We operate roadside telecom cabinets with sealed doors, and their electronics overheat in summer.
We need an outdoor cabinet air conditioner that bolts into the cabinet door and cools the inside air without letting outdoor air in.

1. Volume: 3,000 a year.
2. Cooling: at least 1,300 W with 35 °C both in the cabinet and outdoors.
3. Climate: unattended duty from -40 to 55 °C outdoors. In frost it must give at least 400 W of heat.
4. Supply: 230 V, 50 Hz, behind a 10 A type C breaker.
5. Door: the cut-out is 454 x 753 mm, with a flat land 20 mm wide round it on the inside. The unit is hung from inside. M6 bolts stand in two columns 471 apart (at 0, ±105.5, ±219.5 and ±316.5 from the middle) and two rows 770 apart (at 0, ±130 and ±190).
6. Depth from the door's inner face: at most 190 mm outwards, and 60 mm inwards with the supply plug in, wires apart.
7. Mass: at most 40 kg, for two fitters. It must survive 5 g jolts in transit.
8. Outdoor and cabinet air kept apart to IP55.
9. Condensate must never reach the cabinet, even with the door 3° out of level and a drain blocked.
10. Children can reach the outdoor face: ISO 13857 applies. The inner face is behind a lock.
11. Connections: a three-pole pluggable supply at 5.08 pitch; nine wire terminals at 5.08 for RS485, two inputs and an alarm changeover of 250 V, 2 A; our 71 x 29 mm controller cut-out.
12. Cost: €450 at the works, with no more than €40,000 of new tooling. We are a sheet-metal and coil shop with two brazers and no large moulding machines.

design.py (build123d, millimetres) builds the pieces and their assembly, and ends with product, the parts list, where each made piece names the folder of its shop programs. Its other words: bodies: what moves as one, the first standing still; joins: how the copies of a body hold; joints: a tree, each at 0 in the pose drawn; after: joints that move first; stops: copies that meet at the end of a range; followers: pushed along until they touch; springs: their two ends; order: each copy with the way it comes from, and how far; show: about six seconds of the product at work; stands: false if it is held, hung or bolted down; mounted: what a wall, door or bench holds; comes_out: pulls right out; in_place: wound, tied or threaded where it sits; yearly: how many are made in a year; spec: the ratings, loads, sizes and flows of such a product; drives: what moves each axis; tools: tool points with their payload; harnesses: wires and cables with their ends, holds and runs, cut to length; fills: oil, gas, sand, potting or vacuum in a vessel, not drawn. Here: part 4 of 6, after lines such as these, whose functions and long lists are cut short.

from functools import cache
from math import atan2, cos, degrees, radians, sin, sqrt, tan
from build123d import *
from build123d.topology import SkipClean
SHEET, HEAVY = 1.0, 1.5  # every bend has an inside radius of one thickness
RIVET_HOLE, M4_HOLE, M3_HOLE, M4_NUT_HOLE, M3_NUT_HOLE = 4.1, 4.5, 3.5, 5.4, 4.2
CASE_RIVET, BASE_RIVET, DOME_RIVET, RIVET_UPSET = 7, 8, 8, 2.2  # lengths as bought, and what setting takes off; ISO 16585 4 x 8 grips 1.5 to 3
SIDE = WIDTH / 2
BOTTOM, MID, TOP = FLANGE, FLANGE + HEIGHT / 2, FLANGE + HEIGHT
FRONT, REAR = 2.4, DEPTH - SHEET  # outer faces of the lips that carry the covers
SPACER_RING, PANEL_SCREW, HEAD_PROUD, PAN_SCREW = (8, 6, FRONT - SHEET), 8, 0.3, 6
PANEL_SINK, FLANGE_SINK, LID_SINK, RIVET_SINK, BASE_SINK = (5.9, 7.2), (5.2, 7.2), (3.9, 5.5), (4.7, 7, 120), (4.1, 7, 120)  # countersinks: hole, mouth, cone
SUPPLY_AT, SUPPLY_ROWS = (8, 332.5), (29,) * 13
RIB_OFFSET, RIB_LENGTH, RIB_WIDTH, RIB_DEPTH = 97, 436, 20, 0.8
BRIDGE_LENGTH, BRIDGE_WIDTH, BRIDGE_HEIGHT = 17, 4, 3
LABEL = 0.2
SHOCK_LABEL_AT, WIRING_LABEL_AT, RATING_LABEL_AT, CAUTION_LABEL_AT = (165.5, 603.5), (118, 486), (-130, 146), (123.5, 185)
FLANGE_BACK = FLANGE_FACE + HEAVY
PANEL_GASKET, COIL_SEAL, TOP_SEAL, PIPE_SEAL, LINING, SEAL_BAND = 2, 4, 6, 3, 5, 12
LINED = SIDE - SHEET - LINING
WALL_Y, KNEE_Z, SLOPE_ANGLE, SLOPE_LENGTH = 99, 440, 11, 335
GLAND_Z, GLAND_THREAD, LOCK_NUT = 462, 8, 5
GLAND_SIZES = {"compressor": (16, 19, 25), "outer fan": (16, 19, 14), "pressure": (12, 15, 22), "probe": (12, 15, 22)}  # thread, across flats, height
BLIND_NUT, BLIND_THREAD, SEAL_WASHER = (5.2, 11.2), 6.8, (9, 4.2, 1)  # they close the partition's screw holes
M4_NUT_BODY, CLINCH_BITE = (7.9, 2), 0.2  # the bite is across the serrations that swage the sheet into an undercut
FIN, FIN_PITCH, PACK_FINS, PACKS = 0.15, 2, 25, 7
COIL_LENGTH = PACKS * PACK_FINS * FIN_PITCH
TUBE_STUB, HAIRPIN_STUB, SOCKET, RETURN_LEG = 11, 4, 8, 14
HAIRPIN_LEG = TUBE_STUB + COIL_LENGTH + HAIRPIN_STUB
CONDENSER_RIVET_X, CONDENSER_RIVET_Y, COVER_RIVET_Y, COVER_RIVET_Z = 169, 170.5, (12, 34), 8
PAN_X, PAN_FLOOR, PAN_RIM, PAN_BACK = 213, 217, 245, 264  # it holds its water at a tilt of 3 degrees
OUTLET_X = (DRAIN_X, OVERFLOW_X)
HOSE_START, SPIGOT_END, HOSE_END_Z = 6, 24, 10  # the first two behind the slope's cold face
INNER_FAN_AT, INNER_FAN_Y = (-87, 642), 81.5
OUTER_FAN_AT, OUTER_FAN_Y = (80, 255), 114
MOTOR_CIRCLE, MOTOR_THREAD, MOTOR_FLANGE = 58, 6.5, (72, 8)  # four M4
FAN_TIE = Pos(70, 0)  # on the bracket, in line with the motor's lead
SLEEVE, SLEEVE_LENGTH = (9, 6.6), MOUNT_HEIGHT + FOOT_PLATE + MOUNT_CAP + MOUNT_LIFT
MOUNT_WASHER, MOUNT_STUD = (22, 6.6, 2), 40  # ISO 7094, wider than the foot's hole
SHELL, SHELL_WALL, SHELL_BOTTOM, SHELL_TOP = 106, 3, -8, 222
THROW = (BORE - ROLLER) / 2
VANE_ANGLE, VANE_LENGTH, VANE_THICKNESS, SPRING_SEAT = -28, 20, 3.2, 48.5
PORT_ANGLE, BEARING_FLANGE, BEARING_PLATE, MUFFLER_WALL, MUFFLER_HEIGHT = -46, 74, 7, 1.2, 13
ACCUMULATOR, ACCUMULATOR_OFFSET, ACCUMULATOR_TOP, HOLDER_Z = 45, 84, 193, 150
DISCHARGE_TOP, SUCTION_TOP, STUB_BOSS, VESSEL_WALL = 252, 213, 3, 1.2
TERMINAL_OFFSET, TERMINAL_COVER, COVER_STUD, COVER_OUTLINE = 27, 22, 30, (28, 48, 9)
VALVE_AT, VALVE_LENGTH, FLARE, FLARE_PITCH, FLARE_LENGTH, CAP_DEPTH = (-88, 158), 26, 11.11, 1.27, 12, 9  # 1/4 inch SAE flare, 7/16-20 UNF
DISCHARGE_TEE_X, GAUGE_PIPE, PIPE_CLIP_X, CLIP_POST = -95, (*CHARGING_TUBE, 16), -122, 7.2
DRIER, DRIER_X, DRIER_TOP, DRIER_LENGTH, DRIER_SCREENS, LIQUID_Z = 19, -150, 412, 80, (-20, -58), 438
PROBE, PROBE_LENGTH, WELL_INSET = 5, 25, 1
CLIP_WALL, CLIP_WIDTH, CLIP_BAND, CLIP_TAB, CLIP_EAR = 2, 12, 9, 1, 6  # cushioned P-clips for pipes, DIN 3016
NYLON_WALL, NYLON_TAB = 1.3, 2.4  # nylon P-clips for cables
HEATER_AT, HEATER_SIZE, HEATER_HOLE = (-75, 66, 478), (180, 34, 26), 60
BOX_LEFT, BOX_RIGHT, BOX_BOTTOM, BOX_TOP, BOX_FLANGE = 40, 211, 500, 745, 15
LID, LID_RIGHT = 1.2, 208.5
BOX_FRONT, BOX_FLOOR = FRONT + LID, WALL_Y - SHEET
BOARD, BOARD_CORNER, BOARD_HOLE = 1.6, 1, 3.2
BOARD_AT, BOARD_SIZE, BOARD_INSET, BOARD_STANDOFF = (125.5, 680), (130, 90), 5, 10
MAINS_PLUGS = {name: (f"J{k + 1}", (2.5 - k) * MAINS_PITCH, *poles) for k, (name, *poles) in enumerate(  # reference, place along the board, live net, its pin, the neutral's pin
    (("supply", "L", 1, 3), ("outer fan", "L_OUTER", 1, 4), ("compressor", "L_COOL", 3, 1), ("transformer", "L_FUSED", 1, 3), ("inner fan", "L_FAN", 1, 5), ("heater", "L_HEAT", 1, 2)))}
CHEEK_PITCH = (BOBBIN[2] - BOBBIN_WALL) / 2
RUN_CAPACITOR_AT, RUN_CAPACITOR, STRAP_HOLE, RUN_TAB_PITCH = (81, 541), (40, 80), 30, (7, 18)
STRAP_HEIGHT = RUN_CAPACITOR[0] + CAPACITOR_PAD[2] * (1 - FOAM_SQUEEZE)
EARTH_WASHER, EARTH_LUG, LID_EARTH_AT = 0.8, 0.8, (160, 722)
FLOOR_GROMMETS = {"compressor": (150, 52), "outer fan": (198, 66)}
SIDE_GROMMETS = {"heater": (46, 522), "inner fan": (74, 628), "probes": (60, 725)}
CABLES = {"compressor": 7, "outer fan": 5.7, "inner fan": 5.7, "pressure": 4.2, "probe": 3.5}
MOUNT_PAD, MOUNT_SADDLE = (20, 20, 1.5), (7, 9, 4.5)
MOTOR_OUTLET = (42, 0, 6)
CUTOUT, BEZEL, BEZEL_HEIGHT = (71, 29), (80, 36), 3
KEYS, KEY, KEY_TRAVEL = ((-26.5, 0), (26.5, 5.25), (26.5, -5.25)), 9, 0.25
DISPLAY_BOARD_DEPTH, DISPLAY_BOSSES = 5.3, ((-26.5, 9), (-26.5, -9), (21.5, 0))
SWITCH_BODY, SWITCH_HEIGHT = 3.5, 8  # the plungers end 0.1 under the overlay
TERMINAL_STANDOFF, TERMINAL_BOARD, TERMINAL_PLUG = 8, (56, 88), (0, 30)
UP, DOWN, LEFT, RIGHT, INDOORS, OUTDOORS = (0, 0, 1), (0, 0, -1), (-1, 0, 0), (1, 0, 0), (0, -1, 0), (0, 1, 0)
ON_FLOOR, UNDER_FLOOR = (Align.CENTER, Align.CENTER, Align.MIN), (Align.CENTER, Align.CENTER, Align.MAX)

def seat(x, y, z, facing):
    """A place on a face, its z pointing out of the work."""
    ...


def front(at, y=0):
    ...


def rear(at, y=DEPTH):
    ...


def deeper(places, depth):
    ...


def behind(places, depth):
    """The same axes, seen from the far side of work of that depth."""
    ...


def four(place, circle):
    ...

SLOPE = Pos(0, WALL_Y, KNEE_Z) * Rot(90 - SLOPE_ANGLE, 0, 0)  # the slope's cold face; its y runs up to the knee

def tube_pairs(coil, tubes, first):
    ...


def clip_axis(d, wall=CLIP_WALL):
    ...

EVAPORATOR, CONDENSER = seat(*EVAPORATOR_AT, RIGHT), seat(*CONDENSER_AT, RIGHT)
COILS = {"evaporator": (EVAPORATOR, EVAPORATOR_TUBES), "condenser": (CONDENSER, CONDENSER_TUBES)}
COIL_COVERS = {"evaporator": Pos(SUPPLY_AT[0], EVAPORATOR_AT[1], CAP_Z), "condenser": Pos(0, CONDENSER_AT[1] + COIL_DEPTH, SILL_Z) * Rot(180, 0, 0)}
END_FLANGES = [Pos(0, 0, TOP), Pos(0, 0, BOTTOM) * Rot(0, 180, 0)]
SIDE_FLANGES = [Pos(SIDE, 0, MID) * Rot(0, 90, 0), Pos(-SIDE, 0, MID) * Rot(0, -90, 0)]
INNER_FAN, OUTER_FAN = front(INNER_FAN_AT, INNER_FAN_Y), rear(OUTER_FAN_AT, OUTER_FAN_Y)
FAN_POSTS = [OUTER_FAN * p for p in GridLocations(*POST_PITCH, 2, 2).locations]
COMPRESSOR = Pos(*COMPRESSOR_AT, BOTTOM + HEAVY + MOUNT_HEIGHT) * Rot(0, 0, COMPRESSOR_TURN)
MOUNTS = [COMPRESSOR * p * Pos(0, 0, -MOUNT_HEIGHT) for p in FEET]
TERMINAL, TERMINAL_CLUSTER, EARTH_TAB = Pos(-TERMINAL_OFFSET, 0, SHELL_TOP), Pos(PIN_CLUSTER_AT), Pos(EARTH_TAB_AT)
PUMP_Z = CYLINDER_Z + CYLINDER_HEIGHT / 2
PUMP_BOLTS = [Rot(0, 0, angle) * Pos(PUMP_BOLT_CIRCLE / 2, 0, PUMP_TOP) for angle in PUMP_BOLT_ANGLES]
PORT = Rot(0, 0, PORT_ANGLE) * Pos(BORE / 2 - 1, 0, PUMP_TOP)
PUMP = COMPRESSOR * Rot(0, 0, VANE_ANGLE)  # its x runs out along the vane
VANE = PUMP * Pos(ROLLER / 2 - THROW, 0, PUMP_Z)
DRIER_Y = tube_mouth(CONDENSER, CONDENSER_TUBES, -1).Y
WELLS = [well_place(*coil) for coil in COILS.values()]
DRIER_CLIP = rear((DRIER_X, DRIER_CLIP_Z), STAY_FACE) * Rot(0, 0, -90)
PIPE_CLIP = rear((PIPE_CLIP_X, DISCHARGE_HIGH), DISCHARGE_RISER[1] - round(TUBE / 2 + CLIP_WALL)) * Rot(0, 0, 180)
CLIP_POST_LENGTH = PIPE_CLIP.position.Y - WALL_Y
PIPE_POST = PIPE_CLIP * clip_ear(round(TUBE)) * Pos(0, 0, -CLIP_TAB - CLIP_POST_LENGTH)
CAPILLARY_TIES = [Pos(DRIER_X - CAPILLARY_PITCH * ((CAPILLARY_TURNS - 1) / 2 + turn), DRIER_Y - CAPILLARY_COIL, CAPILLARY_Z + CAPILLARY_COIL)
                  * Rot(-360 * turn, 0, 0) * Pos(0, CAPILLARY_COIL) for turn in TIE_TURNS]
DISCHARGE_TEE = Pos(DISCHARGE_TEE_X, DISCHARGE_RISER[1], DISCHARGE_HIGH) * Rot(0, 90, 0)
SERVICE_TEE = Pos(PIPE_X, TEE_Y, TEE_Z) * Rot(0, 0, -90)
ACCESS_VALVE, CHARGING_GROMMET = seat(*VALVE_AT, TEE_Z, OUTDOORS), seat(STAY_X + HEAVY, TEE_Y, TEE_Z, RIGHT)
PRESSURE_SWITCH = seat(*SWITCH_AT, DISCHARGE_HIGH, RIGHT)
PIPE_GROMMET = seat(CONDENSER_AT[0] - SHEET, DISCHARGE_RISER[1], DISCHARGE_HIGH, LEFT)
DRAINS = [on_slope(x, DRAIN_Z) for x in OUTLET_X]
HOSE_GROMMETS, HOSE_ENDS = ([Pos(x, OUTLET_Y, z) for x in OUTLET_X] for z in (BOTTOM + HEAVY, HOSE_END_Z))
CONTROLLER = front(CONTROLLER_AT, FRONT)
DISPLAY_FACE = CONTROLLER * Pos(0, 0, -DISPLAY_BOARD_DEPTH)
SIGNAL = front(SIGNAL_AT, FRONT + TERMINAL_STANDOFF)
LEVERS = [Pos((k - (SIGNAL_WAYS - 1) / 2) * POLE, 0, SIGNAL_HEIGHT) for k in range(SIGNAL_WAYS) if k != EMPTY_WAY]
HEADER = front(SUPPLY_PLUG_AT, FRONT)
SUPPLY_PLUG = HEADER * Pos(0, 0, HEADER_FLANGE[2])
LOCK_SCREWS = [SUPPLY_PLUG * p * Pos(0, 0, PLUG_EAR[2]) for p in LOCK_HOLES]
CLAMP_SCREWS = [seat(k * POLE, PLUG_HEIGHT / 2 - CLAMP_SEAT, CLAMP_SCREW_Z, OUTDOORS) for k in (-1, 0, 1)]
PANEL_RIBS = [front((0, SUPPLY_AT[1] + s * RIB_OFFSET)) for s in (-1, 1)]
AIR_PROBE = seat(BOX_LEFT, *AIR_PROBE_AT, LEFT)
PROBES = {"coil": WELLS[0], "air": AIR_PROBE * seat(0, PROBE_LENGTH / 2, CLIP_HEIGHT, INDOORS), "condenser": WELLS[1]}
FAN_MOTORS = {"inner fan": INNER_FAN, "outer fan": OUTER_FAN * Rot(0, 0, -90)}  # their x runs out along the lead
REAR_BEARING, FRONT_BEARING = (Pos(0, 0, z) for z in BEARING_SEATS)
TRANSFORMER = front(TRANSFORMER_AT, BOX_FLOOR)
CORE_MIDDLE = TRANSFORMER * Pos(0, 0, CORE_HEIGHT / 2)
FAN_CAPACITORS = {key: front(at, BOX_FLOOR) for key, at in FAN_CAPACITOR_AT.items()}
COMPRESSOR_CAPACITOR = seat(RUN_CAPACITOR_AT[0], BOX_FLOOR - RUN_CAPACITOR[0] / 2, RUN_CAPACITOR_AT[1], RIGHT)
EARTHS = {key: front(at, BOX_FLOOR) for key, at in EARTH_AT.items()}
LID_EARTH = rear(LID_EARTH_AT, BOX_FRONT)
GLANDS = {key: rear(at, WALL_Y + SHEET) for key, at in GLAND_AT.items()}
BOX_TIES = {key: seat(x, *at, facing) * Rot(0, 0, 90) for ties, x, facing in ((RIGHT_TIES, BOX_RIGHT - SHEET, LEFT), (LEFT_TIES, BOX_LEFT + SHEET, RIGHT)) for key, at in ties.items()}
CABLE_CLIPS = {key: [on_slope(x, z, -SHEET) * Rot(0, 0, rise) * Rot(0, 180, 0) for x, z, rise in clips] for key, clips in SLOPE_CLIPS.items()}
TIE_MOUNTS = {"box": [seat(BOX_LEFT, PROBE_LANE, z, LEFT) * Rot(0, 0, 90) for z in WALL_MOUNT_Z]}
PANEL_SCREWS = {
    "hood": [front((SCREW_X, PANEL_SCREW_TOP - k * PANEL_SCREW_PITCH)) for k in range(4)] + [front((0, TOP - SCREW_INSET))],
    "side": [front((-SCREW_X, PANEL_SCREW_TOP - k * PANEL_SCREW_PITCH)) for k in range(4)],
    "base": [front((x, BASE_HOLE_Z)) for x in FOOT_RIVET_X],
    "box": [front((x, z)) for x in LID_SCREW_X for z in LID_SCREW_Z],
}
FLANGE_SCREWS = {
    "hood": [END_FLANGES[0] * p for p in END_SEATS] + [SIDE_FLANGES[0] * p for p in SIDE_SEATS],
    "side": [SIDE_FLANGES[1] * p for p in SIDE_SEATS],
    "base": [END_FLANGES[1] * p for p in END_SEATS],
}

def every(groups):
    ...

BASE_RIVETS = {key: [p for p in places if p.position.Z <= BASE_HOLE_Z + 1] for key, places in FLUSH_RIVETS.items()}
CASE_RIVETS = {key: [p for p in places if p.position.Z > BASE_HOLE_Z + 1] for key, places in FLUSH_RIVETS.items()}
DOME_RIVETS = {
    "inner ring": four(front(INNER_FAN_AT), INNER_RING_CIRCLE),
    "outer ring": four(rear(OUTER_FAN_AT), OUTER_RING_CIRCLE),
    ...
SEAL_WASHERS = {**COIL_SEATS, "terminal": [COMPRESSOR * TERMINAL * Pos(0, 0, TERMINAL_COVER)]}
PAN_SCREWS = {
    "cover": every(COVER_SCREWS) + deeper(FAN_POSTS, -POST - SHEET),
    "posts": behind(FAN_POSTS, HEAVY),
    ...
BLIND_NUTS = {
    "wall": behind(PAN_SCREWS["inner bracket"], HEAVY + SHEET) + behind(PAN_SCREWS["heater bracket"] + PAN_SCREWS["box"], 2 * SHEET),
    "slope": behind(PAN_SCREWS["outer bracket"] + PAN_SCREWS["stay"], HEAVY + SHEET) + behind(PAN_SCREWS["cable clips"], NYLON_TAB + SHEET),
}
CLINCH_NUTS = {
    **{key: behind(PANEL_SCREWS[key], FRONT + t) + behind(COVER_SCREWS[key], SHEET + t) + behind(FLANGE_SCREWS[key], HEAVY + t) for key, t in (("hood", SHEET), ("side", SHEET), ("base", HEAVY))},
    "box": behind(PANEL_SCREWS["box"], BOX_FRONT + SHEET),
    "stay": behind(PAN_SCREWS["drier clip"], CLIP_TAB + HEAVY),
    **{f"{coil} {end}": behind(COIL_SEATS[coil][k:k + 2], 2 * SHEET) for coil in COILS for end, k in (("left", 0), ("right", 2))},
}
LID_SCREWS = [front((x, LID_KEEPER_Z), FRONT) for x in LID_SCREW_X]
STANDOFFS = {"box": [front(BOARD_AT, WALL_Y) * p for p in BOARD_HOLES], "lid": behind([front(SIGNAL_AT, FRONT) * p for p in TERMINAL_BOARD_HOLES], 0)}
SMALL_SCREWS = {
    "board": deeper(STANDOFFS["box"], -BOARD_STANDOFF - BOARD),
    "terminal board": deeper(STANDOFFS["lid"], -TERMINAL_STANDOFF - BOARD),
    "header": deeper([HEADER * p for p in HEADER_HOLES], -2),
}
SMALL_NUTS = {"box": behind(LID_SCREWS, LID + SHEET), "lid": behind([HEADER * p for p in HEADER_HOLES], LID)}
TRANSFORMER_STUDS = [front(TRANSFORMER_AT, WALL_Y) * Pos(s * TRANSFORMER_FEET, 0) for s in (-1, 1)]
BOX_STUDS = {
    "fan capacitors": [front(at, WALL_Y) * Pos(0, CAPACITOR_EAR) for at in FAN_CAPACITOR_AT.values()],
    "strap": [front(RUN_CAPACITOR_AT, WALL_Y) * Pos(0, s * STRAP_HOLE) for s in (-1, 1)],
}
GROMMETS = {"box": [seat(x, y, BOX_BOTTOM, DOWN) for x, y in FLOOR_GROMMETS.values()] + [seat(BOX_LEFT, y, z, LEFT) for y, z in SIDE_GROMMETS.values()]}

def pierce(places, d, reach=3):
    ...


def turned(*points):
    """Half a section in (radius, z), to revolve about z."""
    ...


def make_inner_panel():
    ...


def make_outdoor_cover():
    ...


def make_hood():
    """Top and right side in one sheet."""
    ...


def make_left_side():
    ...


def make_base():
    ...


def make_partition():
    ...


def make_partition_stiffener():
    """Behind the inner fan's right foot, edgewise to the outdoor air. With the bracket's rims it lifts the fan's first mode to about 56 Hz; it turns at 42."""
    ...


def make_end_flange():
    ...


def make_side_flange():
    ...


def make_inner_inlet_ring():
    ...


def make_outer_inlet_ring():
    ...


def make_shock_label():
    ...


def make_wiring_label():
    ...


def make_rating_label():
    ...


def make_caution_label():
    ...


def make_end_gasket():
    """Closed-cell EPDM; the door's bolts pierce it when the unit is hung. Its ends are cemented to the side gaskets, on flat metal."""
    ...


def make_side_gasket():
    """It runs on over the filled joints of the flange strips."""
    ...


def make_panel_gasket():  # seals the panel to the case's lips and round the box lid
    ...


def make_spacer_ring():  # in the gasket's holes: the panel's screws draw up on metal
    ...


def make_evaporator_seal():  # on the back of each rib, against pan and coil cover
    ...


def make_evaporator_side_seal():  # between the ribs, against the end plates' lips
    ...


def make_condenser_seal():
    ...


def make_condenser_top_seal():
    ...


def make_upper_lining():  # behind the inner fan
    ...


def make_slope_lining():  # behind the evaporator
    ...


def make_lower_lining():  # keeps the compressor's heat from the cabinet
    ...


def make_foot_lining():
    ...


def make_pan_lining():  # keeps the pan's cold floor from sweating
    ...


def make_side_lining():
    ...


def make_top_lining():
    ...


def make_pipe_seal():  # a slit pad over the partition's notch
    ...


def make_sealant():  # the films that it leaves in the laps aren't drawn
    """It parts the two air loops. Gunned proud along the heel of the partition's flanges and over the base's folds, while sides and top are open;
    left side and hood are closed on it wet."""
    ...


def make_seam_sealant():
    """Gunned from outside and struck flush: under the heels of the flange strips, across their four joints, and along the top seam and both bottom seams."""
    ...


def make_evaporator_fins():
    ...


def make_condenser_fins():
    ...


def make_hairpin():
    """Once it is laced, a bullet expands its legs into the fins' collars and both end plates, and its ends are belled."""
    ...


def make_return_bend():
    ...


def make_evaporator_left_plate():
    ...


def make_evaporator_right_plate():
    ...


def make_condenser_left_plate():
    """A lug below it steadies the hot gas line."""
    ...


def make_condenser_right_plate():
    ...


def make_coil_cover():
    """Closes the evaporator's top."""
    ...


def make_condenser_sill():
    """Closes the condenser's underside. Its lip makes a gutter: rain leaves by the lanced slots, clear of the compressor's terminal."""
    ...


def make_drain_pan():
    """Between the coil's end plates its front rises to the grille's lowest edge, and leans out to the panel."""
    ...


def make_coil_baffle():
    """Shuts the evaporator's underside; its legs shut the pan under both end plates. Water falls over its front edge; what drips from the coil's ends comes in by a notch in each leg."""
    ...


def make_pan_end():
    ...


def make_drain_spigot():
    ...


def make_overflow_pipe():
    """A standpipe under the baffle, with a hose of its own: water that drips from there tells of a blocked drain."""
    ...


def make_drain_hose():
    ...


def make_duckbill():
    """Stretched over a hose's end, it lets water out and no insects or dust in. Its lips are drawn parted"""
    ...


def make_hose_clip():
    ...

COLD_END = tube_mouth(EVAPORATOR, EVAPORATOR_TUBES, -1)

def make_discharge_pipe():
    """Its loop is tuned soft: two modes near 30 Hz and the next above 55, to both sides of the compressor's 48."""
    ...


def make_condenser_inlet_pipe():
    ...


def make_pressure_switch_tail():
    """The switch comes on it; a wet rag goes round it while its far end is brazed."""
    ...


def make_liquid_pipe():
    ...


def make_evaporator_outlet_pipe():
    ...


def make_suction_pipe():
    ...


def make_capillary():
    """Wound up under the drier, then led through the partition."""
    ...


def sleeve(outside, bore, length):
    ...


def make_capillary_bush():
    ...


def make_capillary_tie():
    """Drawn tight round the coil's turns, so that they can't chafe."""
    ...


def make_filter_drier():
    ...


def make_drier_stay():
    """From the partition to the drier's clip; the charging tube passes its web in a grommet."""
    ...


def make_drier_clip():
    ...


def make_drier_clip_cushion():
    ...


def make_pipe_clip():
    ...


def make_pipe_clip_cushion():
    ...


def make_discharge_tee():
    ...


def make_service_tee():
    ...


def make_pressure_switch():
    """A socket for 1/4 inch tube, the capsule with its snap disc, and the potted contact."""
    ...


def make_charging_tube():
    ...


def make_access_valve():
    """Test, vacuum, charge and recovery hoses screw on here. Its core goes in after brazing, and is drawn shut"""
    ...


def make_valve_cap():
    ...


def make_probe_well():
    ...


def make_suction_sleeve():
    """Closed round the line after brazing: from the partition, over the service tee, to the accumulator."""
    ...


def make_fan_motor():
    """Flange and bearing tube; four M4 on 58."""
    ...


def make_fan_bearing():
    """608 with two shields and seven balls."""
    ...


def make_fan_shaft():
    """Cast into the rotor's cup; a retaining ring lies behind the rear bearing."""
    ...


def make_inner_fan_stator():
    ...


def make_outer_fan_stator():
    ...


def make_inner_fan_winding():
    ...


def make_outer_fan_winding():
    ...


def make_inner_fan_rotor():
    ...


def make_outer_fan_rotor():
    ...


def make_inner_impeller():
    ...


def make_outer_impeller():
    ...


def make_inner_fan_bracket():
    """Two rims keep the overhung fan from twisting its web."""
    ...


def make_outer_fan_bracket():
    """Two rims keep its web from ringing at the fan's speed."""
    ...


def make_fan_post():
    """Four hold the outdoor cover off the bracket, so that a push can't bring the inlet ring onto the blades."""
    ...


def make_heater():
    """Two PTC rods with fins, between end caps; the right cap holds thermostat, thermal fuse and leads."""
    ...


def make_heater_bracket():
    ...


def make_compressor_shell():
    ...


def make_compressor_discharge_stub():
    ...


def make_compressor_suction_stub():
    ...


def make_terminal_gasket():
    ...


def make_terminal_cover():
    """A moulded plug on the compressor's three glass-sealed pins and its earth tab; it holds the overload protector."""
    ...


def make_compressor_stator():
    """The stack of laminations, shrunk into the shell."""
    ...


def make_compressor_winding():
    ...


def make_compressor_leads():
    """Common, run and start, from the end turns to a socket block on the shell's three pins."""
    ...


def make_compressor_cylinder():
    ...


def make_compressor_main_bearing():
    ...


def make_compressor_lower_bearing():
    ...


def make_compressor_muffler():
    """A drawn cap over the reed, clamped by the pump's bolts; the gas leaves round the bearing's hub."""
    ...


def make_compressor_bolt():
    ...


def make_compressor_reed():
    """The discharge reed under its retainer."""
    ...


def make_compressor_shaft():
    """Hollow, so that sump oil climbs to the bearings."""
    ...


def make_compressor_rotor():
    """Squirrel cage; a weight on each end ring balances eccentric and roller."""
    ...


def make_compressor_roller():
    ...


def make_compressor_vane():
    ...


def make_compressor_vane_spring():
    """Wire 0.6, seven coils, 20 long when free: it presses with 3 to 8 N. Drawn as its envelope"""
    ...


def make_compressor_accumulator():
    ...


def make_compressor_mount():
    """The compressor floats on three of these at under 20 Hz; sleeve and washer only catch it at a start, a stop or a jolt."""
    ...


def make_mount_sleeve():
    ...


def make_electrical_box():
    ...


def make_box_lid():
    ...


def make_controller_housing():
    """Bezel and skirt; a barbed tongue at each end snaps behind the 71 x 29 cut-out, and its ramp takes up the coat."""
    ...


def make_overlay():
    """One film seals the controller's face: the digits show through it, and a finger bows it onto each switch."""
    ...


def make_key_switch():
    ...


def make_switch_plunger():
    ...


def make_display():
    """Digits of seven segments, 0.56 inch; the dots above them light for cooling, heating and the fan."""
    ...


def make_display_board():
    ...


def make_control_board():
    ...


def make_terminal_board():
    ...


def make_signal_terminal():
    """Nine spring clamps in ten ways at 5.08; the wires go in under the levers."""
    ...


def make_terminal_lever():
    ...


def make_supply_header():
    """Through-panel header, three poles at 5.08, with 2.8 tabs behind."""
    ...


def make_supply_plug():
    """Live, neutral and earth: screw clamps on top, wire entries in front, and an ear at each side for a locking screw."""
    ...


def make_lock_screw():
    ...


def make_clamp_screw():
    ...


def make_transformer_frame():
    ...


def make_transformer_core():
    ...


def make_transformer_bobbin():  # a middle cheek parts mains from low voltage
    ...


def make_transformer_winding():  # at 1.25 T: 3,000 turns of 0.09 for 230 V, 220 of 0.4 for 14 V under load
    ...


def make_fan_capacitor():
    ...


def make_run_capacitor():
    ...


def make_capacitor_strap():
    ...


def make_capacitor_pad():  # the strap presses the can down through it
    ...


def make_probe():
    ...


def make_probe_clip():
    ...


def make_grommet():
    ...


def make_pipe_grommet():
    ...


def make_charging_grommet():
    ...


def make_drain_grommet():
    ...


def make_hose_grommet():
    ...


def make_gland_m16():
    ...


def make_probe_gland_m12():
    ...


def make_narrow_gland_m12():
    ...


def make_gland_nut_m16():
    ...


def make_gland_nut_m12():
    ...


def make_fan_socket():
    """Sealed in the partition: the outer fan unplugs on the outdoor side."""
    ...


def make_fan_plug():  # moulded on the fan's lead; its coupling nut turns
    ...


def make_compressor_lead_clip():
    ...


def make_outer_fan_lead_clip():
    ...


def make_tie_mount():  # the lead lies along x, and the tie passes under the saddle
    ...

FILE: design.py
# ---------------------------------------------------------------- fasteners
def cross_recess(top, d):
    for plane in (Plane.XZ, Plane.YZ):
        with BuildSketch(plane) as wing:
            Polygon((-0.15 * d, top - 0.45 * d), (0.15 * d, top - 0.45 * d), (0.55 * d, top), (-0.55 * d, top), align=None)
        extrude(wing.sketch, 0.12 * d, both=True, mode=Mode.SUBTRACT)


def pan_screw(d, length, head, height):
    with BuildPart() as screw:
        Cylinder(head / 2, height, align=ON_FLOOR)
        fillet(screw.edges().sort_by(Axis.Z)[-1], height / 2)
        Cylinder(d / 2, length, align=UNDER_FLOOR)
        cross_recess(height, d)
    return screw.part


def countersunk_screw(d, length, mouth, proud):
    """Its origin lies in the face of the work."""
    head = mouth / 2 + proud
    with BuildPart() as screw:
        revolve(turned((0, proud), (head, proud), (d / 2, (d - mouth) / 2), (d / 2, proud - length), (0, proud - length)))
        cross_recess(proud, d)
    return screw.part


def make_panel_screw():
    return countersunk_screw(4, PANEL_SCREW, PANEL_SINK[1], HEAD_PROUD)


def make_lid_screw():
    return countersunk_screw(3, 6, LID_SINK[1], 0)


def make_screw_m4():
    return pan_screw(4, PAN_SCREW, 8, 3.1)


def make_screw_m3():
    return pan_screw(3, 6, 5.6, 2.4)


def make_tapping_screw():
    return pan_screw(2.2, 6.5, 4.2, 1.8)


def blind_rivet(head, grip, length):
    """A closed-end blind rivet of 4, as set."""
    tip = RIVET_UPSET - length
    with BuildPart() as rivet:
        revolve(turned(*head, (2, -grip), (2.7, -grip), (2.7, -grip - 1.2), (1.8, -grip - 2), (1.8, tip), (0, tip), (0, -1.5), (0.9, -1.5)))
    return rivet.part


FLUSH_HEAD = [(0.9, 0), (3.5, 0), (2, -1.5 * tan(radians(30)))]


def make_case_rivet():
    return blind_rivet(FLUSH_HEAD, 2 * SHEET, CASE_RIVET)


def make_base_rivet():
    return blind_rivet(FLUSH_HEAD, SHEET + HEAVY, BASE_RIVET)


def make_dome_rivet():
    return blind_rivet([(0.9, 1.3), (2, 1.2), (3.2, 0.8), (4, 0.25), (4, 0), (2, 0)], 2 * SHEET, DOME_RIVET)


def clinch_nut(d, shank, body, height):
    with BuildPart() as nut:
        Cylinder(body / 2, height, align=ON_FLOOR)
        Cylinder(shank / 2, 0.9, align=UNDER_FLOOR)
        Hole(d / 2)
    return nut.part


def make_clinch_nut_m4():
    return clinch_nut(4, M4_NUT_HOLE, *M4_NUT_BODY)


def make_clinch_nut_m3():
    return clinch_nut(3, M3_NUT_HOLE, 6.3, 1.5)


def make_blind_nut_m4():
    """Self-clinching, with a closed barrel."""
    with BuildPart() as nut:
        add(clinch_nut(4, M4_NUT_HOLE + CLINCH_BITE, *M4_NUT_BODY))
        Cylinder(BLIND_NUT[0] / 2, BLIND_NUT[1], align=ON_FLOOR)
        pierce([Pos()], 4, BLIND_THREAD + 2)
    return nut.part


def make_clip_standoff():
    """Self-clinching, closed at its head."""
    with BuildPart() as post:
        Cylinder(CLIP_POST / 2, CLIP_POST_LENGTH, align=ON_FLOOR)
        Cylinder((CLIP_POST + CLINCH_BITE) / 2, SHEET, align=ON_FLOOR)
        pierce([Pos(0, 0, CLIP_POST_LENGTH)], 4, BLIND_THREAD + 2)
    return post.part


def stud(d, length):
    with BuildPart() as pin:
        Cylinder(d / 2, length, align=ON_FLOOR)
        chamfer(pin.edges().sort_by(Axis.Z)[-1], d / 10)
    return pin.part


def make_mount_stud():
    return stud(6, MOUNT_STUD)


def make_box_stud():
    return stud(4, 10)


def make_transformer_stud():
    return stud(3, 10)


def make_earth_stud():
    return stud(4, 12)


def make_board_standoff():
    return sleeve(4.2, 3, BOARD_STANDOFF)


def make_terminal_standoff():
    return sleeve(4.2, 3, TERMINAL_STANDOFF)


def make_earth_nut():
    with BuildPart() as nut:
        with BuildSketch():
            RegularPolygon(3.5, 6, major_radius=False, rotation=30)
        extrude(amount=3.2)
        Hole(2)
    return nut.part


def lock_nut(d, flats, hexagon, height):
    """Its collar holds a nylon ring."""
    with BuildPart() as nut:
        with BuildSketch():
            RegularPolygon(flats / 2, 6, major_radius=False, rotation=30)
        extrude(amount=hexagon)
        Cylinder(0.45 * flats, height, align=ON_FLOOR)
        Hole(d / 2)
    return nut.part


def make_lock_nut_m3():
    return lock_nut(3, 5.5, 2.4, 4)


def make_lock_nut_m4():
    return lock_nut(4, 7, 3.2, 5)


def make_mount_nut():
    return lock_nut(6, 10, 5.2, 7)


def make_mount_washer():
    return sleeve(*MOUNT_WASHER)


def make_lug_washer():
    """Keeps the nut from turning the lug."""
    return sleeve(9, 4.3, EARTH_WASHER)


def make_sealing_washer():  # its rubber lip isn't drawn apart from the steel ring
    return sleeve(*SEAL_WASHER)


def make_earth_washer():
    """Its teeth bite into sheet and lug, and lock the joint."""
    with BuildPart() as washer:
        add(sleeve(8, 4.3, EARTH_WASHER))
        with PolarLocations(4, 11):
            Box(2, 0.6, EARTH_WASHER, align=ON_FLOOR, mode=Mode.SUBTRACT)
    return washer.part


# ---------------------------------------------------------------- assembly
FIN_PACKS = [Pos(0, 0, (FIN_PITCH - FIN) / 2 + k * PACK_FINS * FIN_PITCH) for k in range(PACKS)]
HAIRPINS = {key: [p * Pos(0, 0, -TUBE_STUB) for p in tube_pairs(*coil, 0)] for key, coil in COILS.items()}
RETURN_BENDS = {key: behind(tube_pairs(*coil, 1), TUBE_STUB - SOCKET) for key, coil in COILS.items()}
GASKET_SEAT = Pos(0, FLANGE_BACK, 0) * Rot(90, 0, 0)
FAN_PLUG_SEAT = GLANDS["outer fan"] * Pos(0, 0, GLAND_SIZES["outer fan"][2])


def at_each(places, piece):
    return [place * piece for place in places]


if __name__ == "__main__":
    assembly = Compound(children=[
        Location() * make_base(),  # Base-1
        Location() * make_partition(),  # Partition-1
        Location() * make_partition_stiffener(),  # Partition stiffener-1
        Location() * make_hood(),  # Hood-1
        Location() * make_left_side(),  # Left side-1
        Location() * make_inner_panel(),  # Inner panel-1
        Location() * make_outdoor_cover(),  # Outdoor cover-1
        *at_each(END_FLANGES, make_end_flange()),  # End flange
        *at_each(SIDE_FLANGES, make_side_flange()),  # Side flange
        rear(INNER_FAN_AT, SHEET) * make_inner_inlet_ring(),  # Inner inlet ring-1
        front(OUTER_FAN_AT, REAR) * make_outer_inlet_ring(),  # Outer inlet ring-1
        front(SHOCK_LABEL_AT) * make_shock_label(),  # Shock label-1
        front(WIRING_LABEL_AT) * make_wiring_label(),  # Wiring label-1
        front(RATING_LABEL_AT) * make_rating_label(),  # Rating label-1
        front(CAUTION_LABEL_AT) * make_caution_label(),  # Caution label-1

        *at_each([p * GASKET_SEAT for p in END_FLANGES], make_end_gasket()),  # End gasket
        *at_each([p * GASKET_SEAT for p in SIDE_FLANGES], make_side_gasket()),  # Side gasket
        Location() * make_panel_gasket(),  # Panel gasket-1
        *at_each(behind(every(PANEL_SCREWS), SHEET), make_spacer_ring()),  # Spacer ring
        *at_each(behind([rib * Pos(SUPPLY_AT[0], 0) for rib in PANEL_RIBS], SHEET + RIB_DEPTH), make_evaporator_seal()),  # Evaporator seal
        *at_each([rear(SUPPLY_AT, SHEET) * Pos(s * (COIL_LENGTH + SEAL_BAND) / 2, 0) for s in (-1, 1)], make_evaporator_side_seal()),  # Evaporator side seal
        Location() * make_condenser_seal(),  # Condenser seal-1
        Pos(0, CONDENSER_RIVET_Y, TOP - SHEET) * make_condenser_top_seal(),  # Condenser top seal-1
        Location() * make_upper_lining(),  # Upper lining-1
        SLOPE * make_slope_lining(),  # Slope lining-1
        SLOPE * make_lower_lining(),  # Lower lining-1
        Location() * make_foot_lining(),  # Foot lining-1
        Pos(0, 0, PAN_FLOOR) * make_pan_lining(),  # Pan lining-1
        *at_each([seat(x, 0, 0, RIGHT) for x in (LINED, SHEET - SIDE)], make_side_lining()),  # Side lining
        Pos(0, 0, TOP - SHEET) * make_top_lining(),  # Top lining-1
        SLOPE * make_pipe_seal(),  # Pipe seal-1
        Location() * make_sealant(),  # Sealant-1
        Location() * make_seam_sealant(),  # Seam sealant-1

        *at_each([EVAPORATOR * p for p in FIN_PACKS], make_evaporator_fins()),  # Evaporator fins
        *at_each([CONDENSER * p for p in FIN_PACKS], make_condenser_fins()),  # Condenser fins
        *at_each(every(HAIRPINS), make_hairpin()),  # Hairpin
        *at_each(every(RETURN_BENDS), make_return_bend()),  # Return bend
        Location() * make_evaporator_left_plate(),  # Evaporator left plate-1
        Location() * make_evaporator_right_plate(),  # Evaporator right plate-1
        Location() * make_condenser_left_plate(),  # Condenser left plate-1
        Location() * make_condenser_right_plate(),  # Condenser right plate-1
        COIL_COVERS["evaporator"] * make_coil_cover(),  # Coil cover-1
        COIL_COVERS["condenser"] * make_condenser_sill(),  # Condenser sill-1
        Location() * make_drain_pan(),  # Drain pan-1
        *at_each([seat(x, 0, 0, RIGHT) for x in (-PAN_X - SHEET, PAN_X)], make_pan_end()),  # Pan end
        Location() * make_drain_spigot(),  # Drain spigot-1
        Location() * make_overflow_pipe(),  # Overflow pipe-1
        Location() * make_coil_baffle(),  # Coil baffle-1
        *at_each([Pos(x, 0) for x in OUTLET_X], make_drain_hose()),  # Drain hose
        *at_each(deeper(DRAINS, (HOSE_START + SPIGOT_END) / 2), make_hose_clip()),  # Hose clip
        *at_each(DRAINS, make_drain_grommet()),  # Drain grommet
        *at_each(HOSE_GROMMETS, make_hose_grommet()),  # Hose grommet
        *at_each(HOSE_ENDS, make_duckbill()),  # Duckbill

        Location() * make_discharge_pipe(),  # Discharge pipe-1
        DISCHARGE_TEE * make_discharge_tee(),  # Discharge tee-1
        Location() * make_pressure_switch_tail(),  # Pressure switch tail-1
        PRESSURE_SWITCH * make_pressure_switch(),  # Pressure switch-1
        PIPE_GROMMET * make_pipe_grommet(),  # Pipe grommet-1
        PIPE_CLIP * make_pipe_clip(),  # Pipe clip-1
        PIPE_CLIP * make_pipe_clip_cushion(),  # Pipe clip cushion-1
        PIPE_POST * make_clip_standoff(),  # Clip standoff-1
        Location() * make_condenser_inlet_pipe(),  # Condenser inlet pipe-1
        Location() * make_liquid_pipe(),  # Liquid pipe-1
        Pos(DRIER_X, DRIER_Y, DRIER_TOP) * make_filter_drier(),  # Filter drier-1
        Location() * make_drier_stay(),  # Drier stay-1
        DRIER_CLIP * make_drier_clip(),  # Drier clip-1
        DRIER_CLIP * make_drier_clip_cushion(),  # Drier clip cushion-1
        Location() * make_capillary(),  # Capillary-1
        *at_each(CAPILLARY_TIES, make_capillary_tie()),  # Capillary tie
        seat(*COLD_END, LEFT) * make_capillary_bush(),  # Capillary bush-1
        Location() * make_evaporator_outlet_pipe(),  # Evaporator outlet pipe-1
        SERVICE_TEE * make_service_tee(),  # Service tee-1
        Location() * make_charging_tube(),  # Charging tube-1

        CHARGING_GROMMET * make_charging_grommet(),  # Charging grommet-1
        ACCESS_VALVE * make_access_valve(),  # Access valve-1
        ACCESS_VALVE * Pos(0, 0, VALVE_LENGTH - CAP_DEPTH) * make_valve_cap(),  # Valve cap-1
        Location() * make_suction_pipe(),  # Suction pipe-1
        Location() * make_suction_sleeve(),  # Suction sleeve-1
        *at_each(WELLS, make_probe_well()),  # Probe well

        COMPRESSOR * make_compressor_shell(),  # Compressor shell-1
        COMPRESSOR * Pos(0, 0, SHELL_TOP - SHELL_WALL) * make_compressor_discharge_stub(),  # Compressor discharge stub-1
        COMPRESSOR * Pos(ACCUMULATOR_OFFSET, 0, ACCUMULATOR_TOP - STUB_BOSS) * make_compressor_suction_stub(),  # Compressor suction stub-1
        COMPRESSOR * TERMINAL * make_terminal_gasket(),  # Terminal gasket-1
        COMPRESSOR * TERMINAL * make_terminal_cover(),  # Terminal cover-1
        COMPRESSOR * TERMINAL * Pos(0, 0, TERMINAL_COVER + SEAL_WASHER[2]) * make_lock_nut_m4(),  # Cover nut-1
        COMPRESSOR * make_compressor_stator(),  # Compressor stator-1
        COMPRESSOR * make_compressor_winding(),  # Compressor winding-1
        COMPRESSOR * make_compressor_leads(),  # Compressor leads-1
        COMPRESSOR * make_compressor_cylinder(),  # Compressor cylinder-1
        COMPRESSOR * make_compressor_main_bearing(),  # Compressor main bearing-1
        COMPRESSOR * make_compressor_lower_bearing(),  # Compressor lower bearing-1
        COMPRESSOR * PORT * make_compressor_reed(),  # Compressor reed-1
        COMPRESSOR * make_compressor_muffler(),  # Compressor muffler-1
        *at_each([COMPRESSOR * p for p in deeper(PUMP_BOLTS, -MUFFLER_WALL)], make_compressor_bolt()),  # Compressor bolt
        PUMP * make_compressor_shaft(),  # Compressor shaft-1
        PUMP * make_compressor_rotor(),  # Compressor rotor-1
        PUMP * Pos(-THROW, 0, PUMP_Z) * make_compressor_roller(),  # Compressor roller-1
        VANE * make_compressor_vane(),  # Compressor vane-1
        VANE * seat(VANE_LENGTH, 0, 0, RIGHT) * make_compressor_vane_spring(),  # Compressor vane spring-1
        COMPRESSOR * make_compressor_accumulator(),  # Compressor accumulator-1
        *at_each(MOUNTS, make_compressor_mount()),  # Compressor mount
        *at_each(MOUNTS, make_mount_sleeve()),  # Mount sleeve
        *at_each(deeper(MOUNTS, HEAVY), make_mount_stud()),  # Mount stud
        *at_each(deeper(MOUNTS, -SLEEVE_LENGTH), make_mount_washer()),  # Mount washer
        *at_each(deeper(MOUNTS, -SLEEVE_LENGTH - MOUNT_WASHER[2]), make_mount_nut()),  # Mount nut

        INNER_FAN * make_fan_motor(),  # Inner fan motor-1
        INNER_FAN * make_inner_fan_stator(),  # Inner fan stator-1
        INNER_FAN * make_inner_fan_winding(),  # Inner fan winding-1
        INNER_FAN * REAR_BEARING * make_fan_bearing(),  # Inner fan rear bearing-1
        INNER_FAN * FRONT_BEARING * make_fan_bearing(),  # Inner fan front bearing-1
        INNER_FAN * make_fan_shaft(),  # Inner fan shaft-1
        INNER_FAN * make_inner_fan_rotor(),  # Inner fan rotor-1
        INNER_FAN * make_inner_impeller(),  # Inner impeller-1
        INNER_FAN * make_inner_fan_bracket(),  # Inner fan bracket-1
        FAN_MOTORS["outer fan"] * make_fan_motor(),  # Outer fan motor-1
        OUTER_FAN * make_outer_fan_stator(),  # Outer fan stator-1
        OUTER_FAN * make_outer_fan_winding(),  # Outer fan winding-1
        OUTER_FAN * REAR_BEARING * make_fan_bearing(),  # Outer fan rear bearing-1
        OUTER_FAN * FRONT_BEARING * make_fan_bearing(),  # Outer fan front bearing-1
        OUTER_FAN * make_fan_shaft(),  # Outer fan shaft-1
        OUTER_FAN * make_outer_fan_rotor(),  # Outer fan rotor-1
        OUTER_FAN * make_outer_impeller(),  # Outer impeller-1
        Location() * make_outer_fan_bracket(),  # Outer fan bracket-1
        *at_each(FAN_POSTS, make_fan_post()),  # Fan post
        Pos(HEATER_AT) * make_heater(),  # Heater-1
        Pos(HEATER_AT) * make_heater_bracket(),  # Heater bracket-1

        Location() * make_electrical_box(),  # Electrical box-1
        Location() * make_box_lid(),  # Box lid-1
        front(BOARD_AT, WALL_Y - BOARD_STANDOFF) * make_control_board(),  # Control board-1
        TRANSFORMER * make_transformer_frame(),  # Transformer frame-1
        CORE_MIDDLE * make_transformer_core(),  # Transformer core-1
        CORE_MIDDLE * make_transformer_bobbin(),  # Transformer bobbin-1
        CORE_MIDDLE * Pos(0, 0, -CHEEK_PITCH / 2) * make_transformer_winding(),  # Primary winding-1
        CORE_MIDDLE * Pos(0, 0, CHEEK_PITCH / 2) * make_transformer_winding(),  # Secondary winding-1
        *at_each(FAN_CAPACITORS.values(), make_fan_capacitor()),  # Fan capacitor
        COMPRESSOR_CAPACITOR * make_run_capacitor(),  # Run capacitor-1
        front(RUN_CAPACITOR_AT, BOX_FLOOR) * make_capacitor_strap(),  # Capacitor strap-1
        front(RUN_CAPACITOR_AT, BOX_FLOOR - STRAP_HEIGHT) * make_capacitor_pad(),  # Capacitor pad-1
        CONTROLLER * make_controller_housing(),  # Controller housing-1
        CONTROLLER * Pos(0, 0, BEZEL_HEIGHT - LABEL) * make_overlay(),  # Overlay-1
        *at_each([DISPLAY_FACE * Pos(at) for at in KEYS], make_key_switch()),  # Key switch
        *at_each([DISPLAY_FACE * Pos(*at, SWITCH_HEIGHT) for at in KEYS], make_switch_plunger()),  # Switch plunger
        DISPLAY_FACE * make_display(),  # Display-1
        DISPLAY_FACE * Pos(0, 0, -BOARD) * make_display_board(),  # Display board-1
        SIGNAL * Pos(0, 0, -BOARD) * make_terminal_board(),  # Terminal board-1
        SIGNAL * make_signal_terminal(),  # Signal terminal-1
        *at_each([SIGNAL * p for p in LEVERS], make_terminal_lever()),  # Terminal lever
        HEADER * make_supply_header(),  # Supply header-1
        SUPPLY_PLUG * make_supply_plug(),  # Supply plug-1
        *at_each(LOCK_SCREWS, make_lock_screw()),  # Lock screw
        *at_each([SUPPLY_PLUG * p for p in CLAMP_SCREWS], make_clamp_screw()),  # Clamp screw
        *at_each(PROBES.values(), make_probe()),  # Probe
        AIR_PROBE * make_probe_clip(),  # Probe clip-1
        *at_each(every(GROMMETS), make_grommet()),  # Grommet
        GLANDS["compressor"] * make_gland_m16(),  # Gland M16-1
        GLANDS["outer fan"] * make_fan_socket(),  # Fan socket-1
        FAN_PLUG_SEAT * make_fan_plug(),  # Fan plug-1
        GLANDS["pressure"] * make_narrow_gland_m12(),  # Narrow gland M12-1
        GLANDS["probe"] * make_probe_gland_m12(),  # Probe gland M12-1
        *at_each(behind([GLANDS["compressor"], GLANDS["outer fan"]], SHEET), make_gland_nut_m16()),  # Gland nut M16
        *at_each(behind([GLANDS["pressure"], GLANDS["probe"]], SHEET), make_gland_nut_m12()),  # Gland nut M12
        *at_each(CABLE_CLIPS["compressor"], make_compressor_lead_clip()),  # Compressor lead clip
        CABLE_CLIPS["outer fan"][0] * make_outer_fan_lead_clip(),  # Outer fan lead clip-1
        *at_each(every(TIE_MOUNTS), make_tie_mount()),  # Tie mount

        *at_each(every(PANEL_SCREWS) + every(FLANGE_SCREWS), make_panel_screw()),  # Panel screw
        *at_each(LID_SCREWS, make_lid_screw()),  # Lid screw
        *at_each(every(PAN_SCREWS), make_screw_m4()),  # Screw M4
        *at_each(every(SMALL_SCREWS), make_screw_m3()),  # Screw M3
        *at_each(behind([DISPLAY_FACE * Pos(at) for at in DISPLAY_BOSSES], BOARD), make_tapping_screw()),  # Tapping screw
        *at_each(every(CASE_RIVETS), make_case_rivet()),  # Case rivet
        *at_each(every(BASE_RIVETS), make_base_rivet()),  # Base rivet
        *at_each(every(DOME_RIVETS), make_dome_rivet()),  # Dome rivet
        *at_each(every(CLINCH_NUTS), make_clinch_nut_m4()),  # Clinch nut M4
        *at_each(every(SMALL_NUTS), make_clinch_nut_m3()),  # Clinch nut M3
        *at_each(every(BLIND_NUTS), make_blind_nut_m4()),  # Blind nut M4
        *at_each(every(SEAL_WASHERS), make_sealing_washer()),  # Sealing washer
        *at_each(STANDOFFS["box"], make_board_standoff()),  # Board standoff
        *at_each(STANDOFFS["lid"], make_terminal_standoff()),  # Terminal standoff
        *at_each(every(BOX_STUDS), make_box_stud()),  # Box stud
        *at_each(deeper(every(BOX_STUDS), -2 * SHEET), make_lock_nut_m4()),  # Nut M4
        *at_each(TRANSFORMER_STUDS, make_transformer_stud()),  # Transformer stud
        *at_each(deeper(TRANSFORMER_STUDS, -2 * SHEET), make_lock_nut_m3()),  # Nut M3
        *at_each(deeper(EARTHS.values(), SHEET) + deeper([LID_EARTH], LID), make_earth_stud()),  # Earth stud
        *at_each([*EARTHS.values(), LID_EARTH], make_earth_washer()),  # Earth washer
        *at_each(deeper([*EARTHS.values(), LID_EARTH], -EARTH_WASHER - EARTH_LUG), make_lug_washer()),  # Lug washer
        *at_each(deeper([*EARTHS.values(), LID_EARTH], -2 * EARTH_WASHER - EARTH_LUG), make_earth_nut()),  # Earth nut
    ])


# ---------------------------------------------------------------- product
SETS = {
    "Panel screw": {"panel": every(PANEL_SCREWS), "flanges": every(FLANGE_SCREWS)},
    "Screw M4": PAN_SCREWS, "Screw M3": SMALL_SCREWS, "Clinch nut M4": CLINCH_NUTS, "Clinch nut M3": SMALL_NUTS, "Blind nut M4": BLIND_NUTS, "Sealing washer": SEAL_WASHERS,
    "Case rivet": CASE_RIVETS, "Base rivet": BASE_RIVETS, "Dome rivet": DOME_RIVETS,
    "Grommet": GROMMETS, "Tie mount": TIE_MOUNTS, "Hairpin": HAIRPINS, "Return bend": RETURN_BENDS,
}
NUT_SHEETS = {"hood": "Hood-1", "side": "Left side-1", "base": "Base-1", "box": "Electrical box-1", "stay": "Drier stay-1",
              **{f"{coil} {end}": f"{coil.title()} {end} plate-1" for coil in COILS for end in ("left", "right")}}
LID_STUD, LID_WASHER, LID_LUG_WASHER, LID_NUT = (f"{piece}-{len(EARTHS) + 1}" for piece in ("Earth stud", "Earth washer", "Lug washer", "Earth nut"))
GLAND_COPIES = {"compressor": "Gland M16-1", "outer fan": "Fan socket-1", "pressure": "Narrow gland M12-1", "probe": "Probe gland M12-1"}


def copies(piece, count):
    return [f"{piece}-{k + 1}" for k in range(count)]


def named(piece, *keys):
    """The copies of a piece in these sets, with their places."""
    listed = [(key, place) for key, places in SETS[piece].items() for place in places]
    return {f"{piece}-{k + 1}": place for k, (key, place) in enumerate(listed) if key in keys}


def point(place):
    return [round(v, 3) for v in place.position]


def way(place):
    return [round(v, 5) + 0.0 for v in Plane(place).z_dir]


def put(names, direction, travel):
    return {"put": [names] if isinstance(names, str) else list(names), "from": list(direction), "travel": travel}


def fit(piece, *keys, travel=12):
    """Steps that put these fasteners in along their own axes."""
    steps = {}
    for name, place in named(piece, *keys).items():
        steps.setdefault(tuple(way(place)), []).append(name)
    return [put(names, direction, travel) for direction, names in steps.items()]


def on_earth_studs(piece):
    return put(copies(piece, len(EARTHS)), INDOORS, 100)


def group(name, first, *steps):
    return {"group": name, "steps": [{"put": [first]}, *steps]}


def made(material, finish, *names, **more):
    return {name: {"folder": name.lower().replace(" ", "_"), "material": material, "finish": finish, **more} for name in names}


def bought(name, sold_as, material, finish, grams, **more):
    return {name: {"bought": sold_as, "material": material, "finish": finish, "grams": grams, **more}}


def unit(sold_as, parts):
    """The parts of one bought unit: name, material, finish and grams."""
    return {name: {"bought": sold_as, "material": material, "finish": finish, "grams": grams} for name, material, finish, grams in parts}


def fan_unit(side, sold_as, stator, winding, rotor, wheel):
    """What stands still and what turns; the numbers are grams."""
    fixed = {**bought(f"{side} fan motor", sold_as, "aluminium A380", "aluminium", 110, threads=tapped(four(Pos(), MOTOR_CIRCLE), MOTOR_THREAD)),
             **unit(sold_as, [(f"{side} fan stator", CORE_STEEL, "steel", stator), (f"{side} fan winding", "copper", "copper", winding),
                              *[(f"{side} fan {place} bearing", "bearing steel 100Cr6", "steel", 12) for place in ("rear", "front")]])}
    turning = unit(sold_as, [(f"{side} fan shaft", "steel C45", "steel", 18), (f"{side} fan rotor", CORE_STEEL, "black paint", rotor), (f"{side} impeller", "PA6-GF30", "black plastic", wheel)])
    return fixed, turning


def singles(*units):
    return [f"{name}-1" for parts in units for name in parts]


def tapped(places, depth, d=4, pitch=0.7):
    return [{"male": False, "d": d, "pitch": pitch, "from": point(p), "to": point(p * Pos(0, 0, depth))} for p in places]


def shank(d, pitch, start, tip):
    return [{"male": True, "d": d, "pitch": pitch, "from": [0, 0, -start], "to": [0, 0, -tip]}]


def gland_piece(name, d, seal=""):
    return bought(name, f"nylon cable gland M{d} x 1.5, IP68{seal}", "PA6", "black plastic", d / 2 - 2, threads=shank(d, 1.5, 0, GLAND_THREAD))


def gland_nut_piece(d):
    return bought(f"Gland nut M{d}", f"nylon lock nut M{d} x 1.5", "PA6", "black plastic", 1, threads=tapped([Pos()], LOCK_NUT, d, 1.5))


def clip_unit(name, d, lining, band, rubber):
    sold_as = f"P-clip DIN 3016, {d:.0f} x {CLIP_BAND}, A2 lined with {lining}"
    return {**bought(name, sold_as, "stainless steel 304", "stainless steel", band, flexible=True), **bought(f"{name} cushion", sold_as, lining, "black plastic", rubber)}


def lead_clip_piece(key):
    return bought(f"{key.capitalize()} lead clip", f"nylon P-clip for {CABLES[key]:.0f} mm cable, M4, stabilised against heat and UV", "PA6", "black plastic", 0.6)


def coil_steps(key, cover, *more):
    left, right = (NUT_SHEETS[f"{key} {end}"] for end in ("left", "right"))
    return [
        group(f"{key} right plate", right, *fit("Clinch nut M4", f"{key} right")),
        group(key, left, *fit("Clinch nut M4", f"{key} left"),
              *[put(pack, RIGHT, 60) for pack in copies(f"{key.title()} fins", PACKS)],
              put(cover, RIGHT, 20), put(f"@{key} right plate", RIGHT, 30), *fit("Dome rivet", key),
              put(named("Hairpin", key), RIGHT, HAIRPIN_LEG + 10), *fit("Return bend", key, travel=20), *more),
    ]


# ---------------------------------------------------------------- wiring
BRIDGE_SEAT, MOUNT_SEAT = Pos(0, 0, BRIDGE_HEIGHT), Pos(0, 0, MOUNT_SADDLE[2])


def along_x(place):
    return way(place * seat(0, 0, 0, RIGHT))


def plug(board, reference, **more):
    return {"board": f"{board} board-1", "ref": reference, **more}


def mains_plug(key, **more):
    """No two are of one kind and number of ways, so each fits its own header only."""
    return plug("Control", MAINS_PLUGS[key][0], **more)


def phase(key):
    return f"plug.{MAINS_PLUGS[key][3]}"


def neutral(key):
    return f"plug.{MAINS_PLUGS[key][4]}"


def end(copy, by, place, **more):
    """Wires leave along z of this place, side by side along its x."""
    return {"on": copy, "by": by, "at": point(place), "out": way(place), "row": along_x(place), **more}


def lug(copy, place, out):
    return {"on": copy, "by": "ring M4", "at": point(place * Pos(0, 0, EARTH_WASHER)), "out": out, "row": way(place)}


def earth(key, out):
    return lug(f"Earth stud-{list(EARTHS).index(key) + 1}", EARTHS[key], out)


def tie(copy, place, bundle):
    return {"tie": copy, "at": point(place * Pos(0, 0, bundle / 2)), "along": along_x(place)}


def box_tie(key, bundle):
    return tie("Electrical box-1", BOX_TIES[key] * BRIDGE_SEAT, bundle)


def mount_ties(key, bundle):
    return {f"{key} {k}": tie(copy, place * MOUNT_SEAT, bundle) for k, (copy, place) in enumerate(named("Tie mount", key).items(), 1)}


def in_clips(key):
    return {f"clip {k}": {"by": f"{key.capitalize()} lead clip-{k}", "at": point(place * clip_axis(CABLES[key], NYLON_WALL)), "along": along_x(place)} for k, place in enumerate(CABLE_CLIPS[key], 1)}


def in_gland(key):
    return {"by": GLAND_COPIES[key], "at": point(GLANDS[key] * Pos(0, 0, GLAND_SIZES[key][2] / 2)), "along": OUTDOORS}


def through_floor(key):
    return [*FLOOR_GROMMETS[key], BOX_BOTTOM]


def through_side(key):
    return [BOX_LEFT, *SIDE_GROMMETS[key]]


def probe_lead(key):
    return end(f"Probe-{list(PROBES).index(key) + 1}", "lead", PROBES[key] * Pos(0, 0, PROBE_LENGTH), pitch=1.2)


def fan_lead(key):
    return end(f"{key.capitalize()} motor-1", "lead", FAN_MOTORS[key] * seat(*MOTOR_OUTLET, RIGHT))


def fan_tie(key):
    return tie(f"{key.capitalize()} bracket-1", FAN_MOTORS[key] * FAN_TIE * BRIDGE_SEAT, CABLES[key])
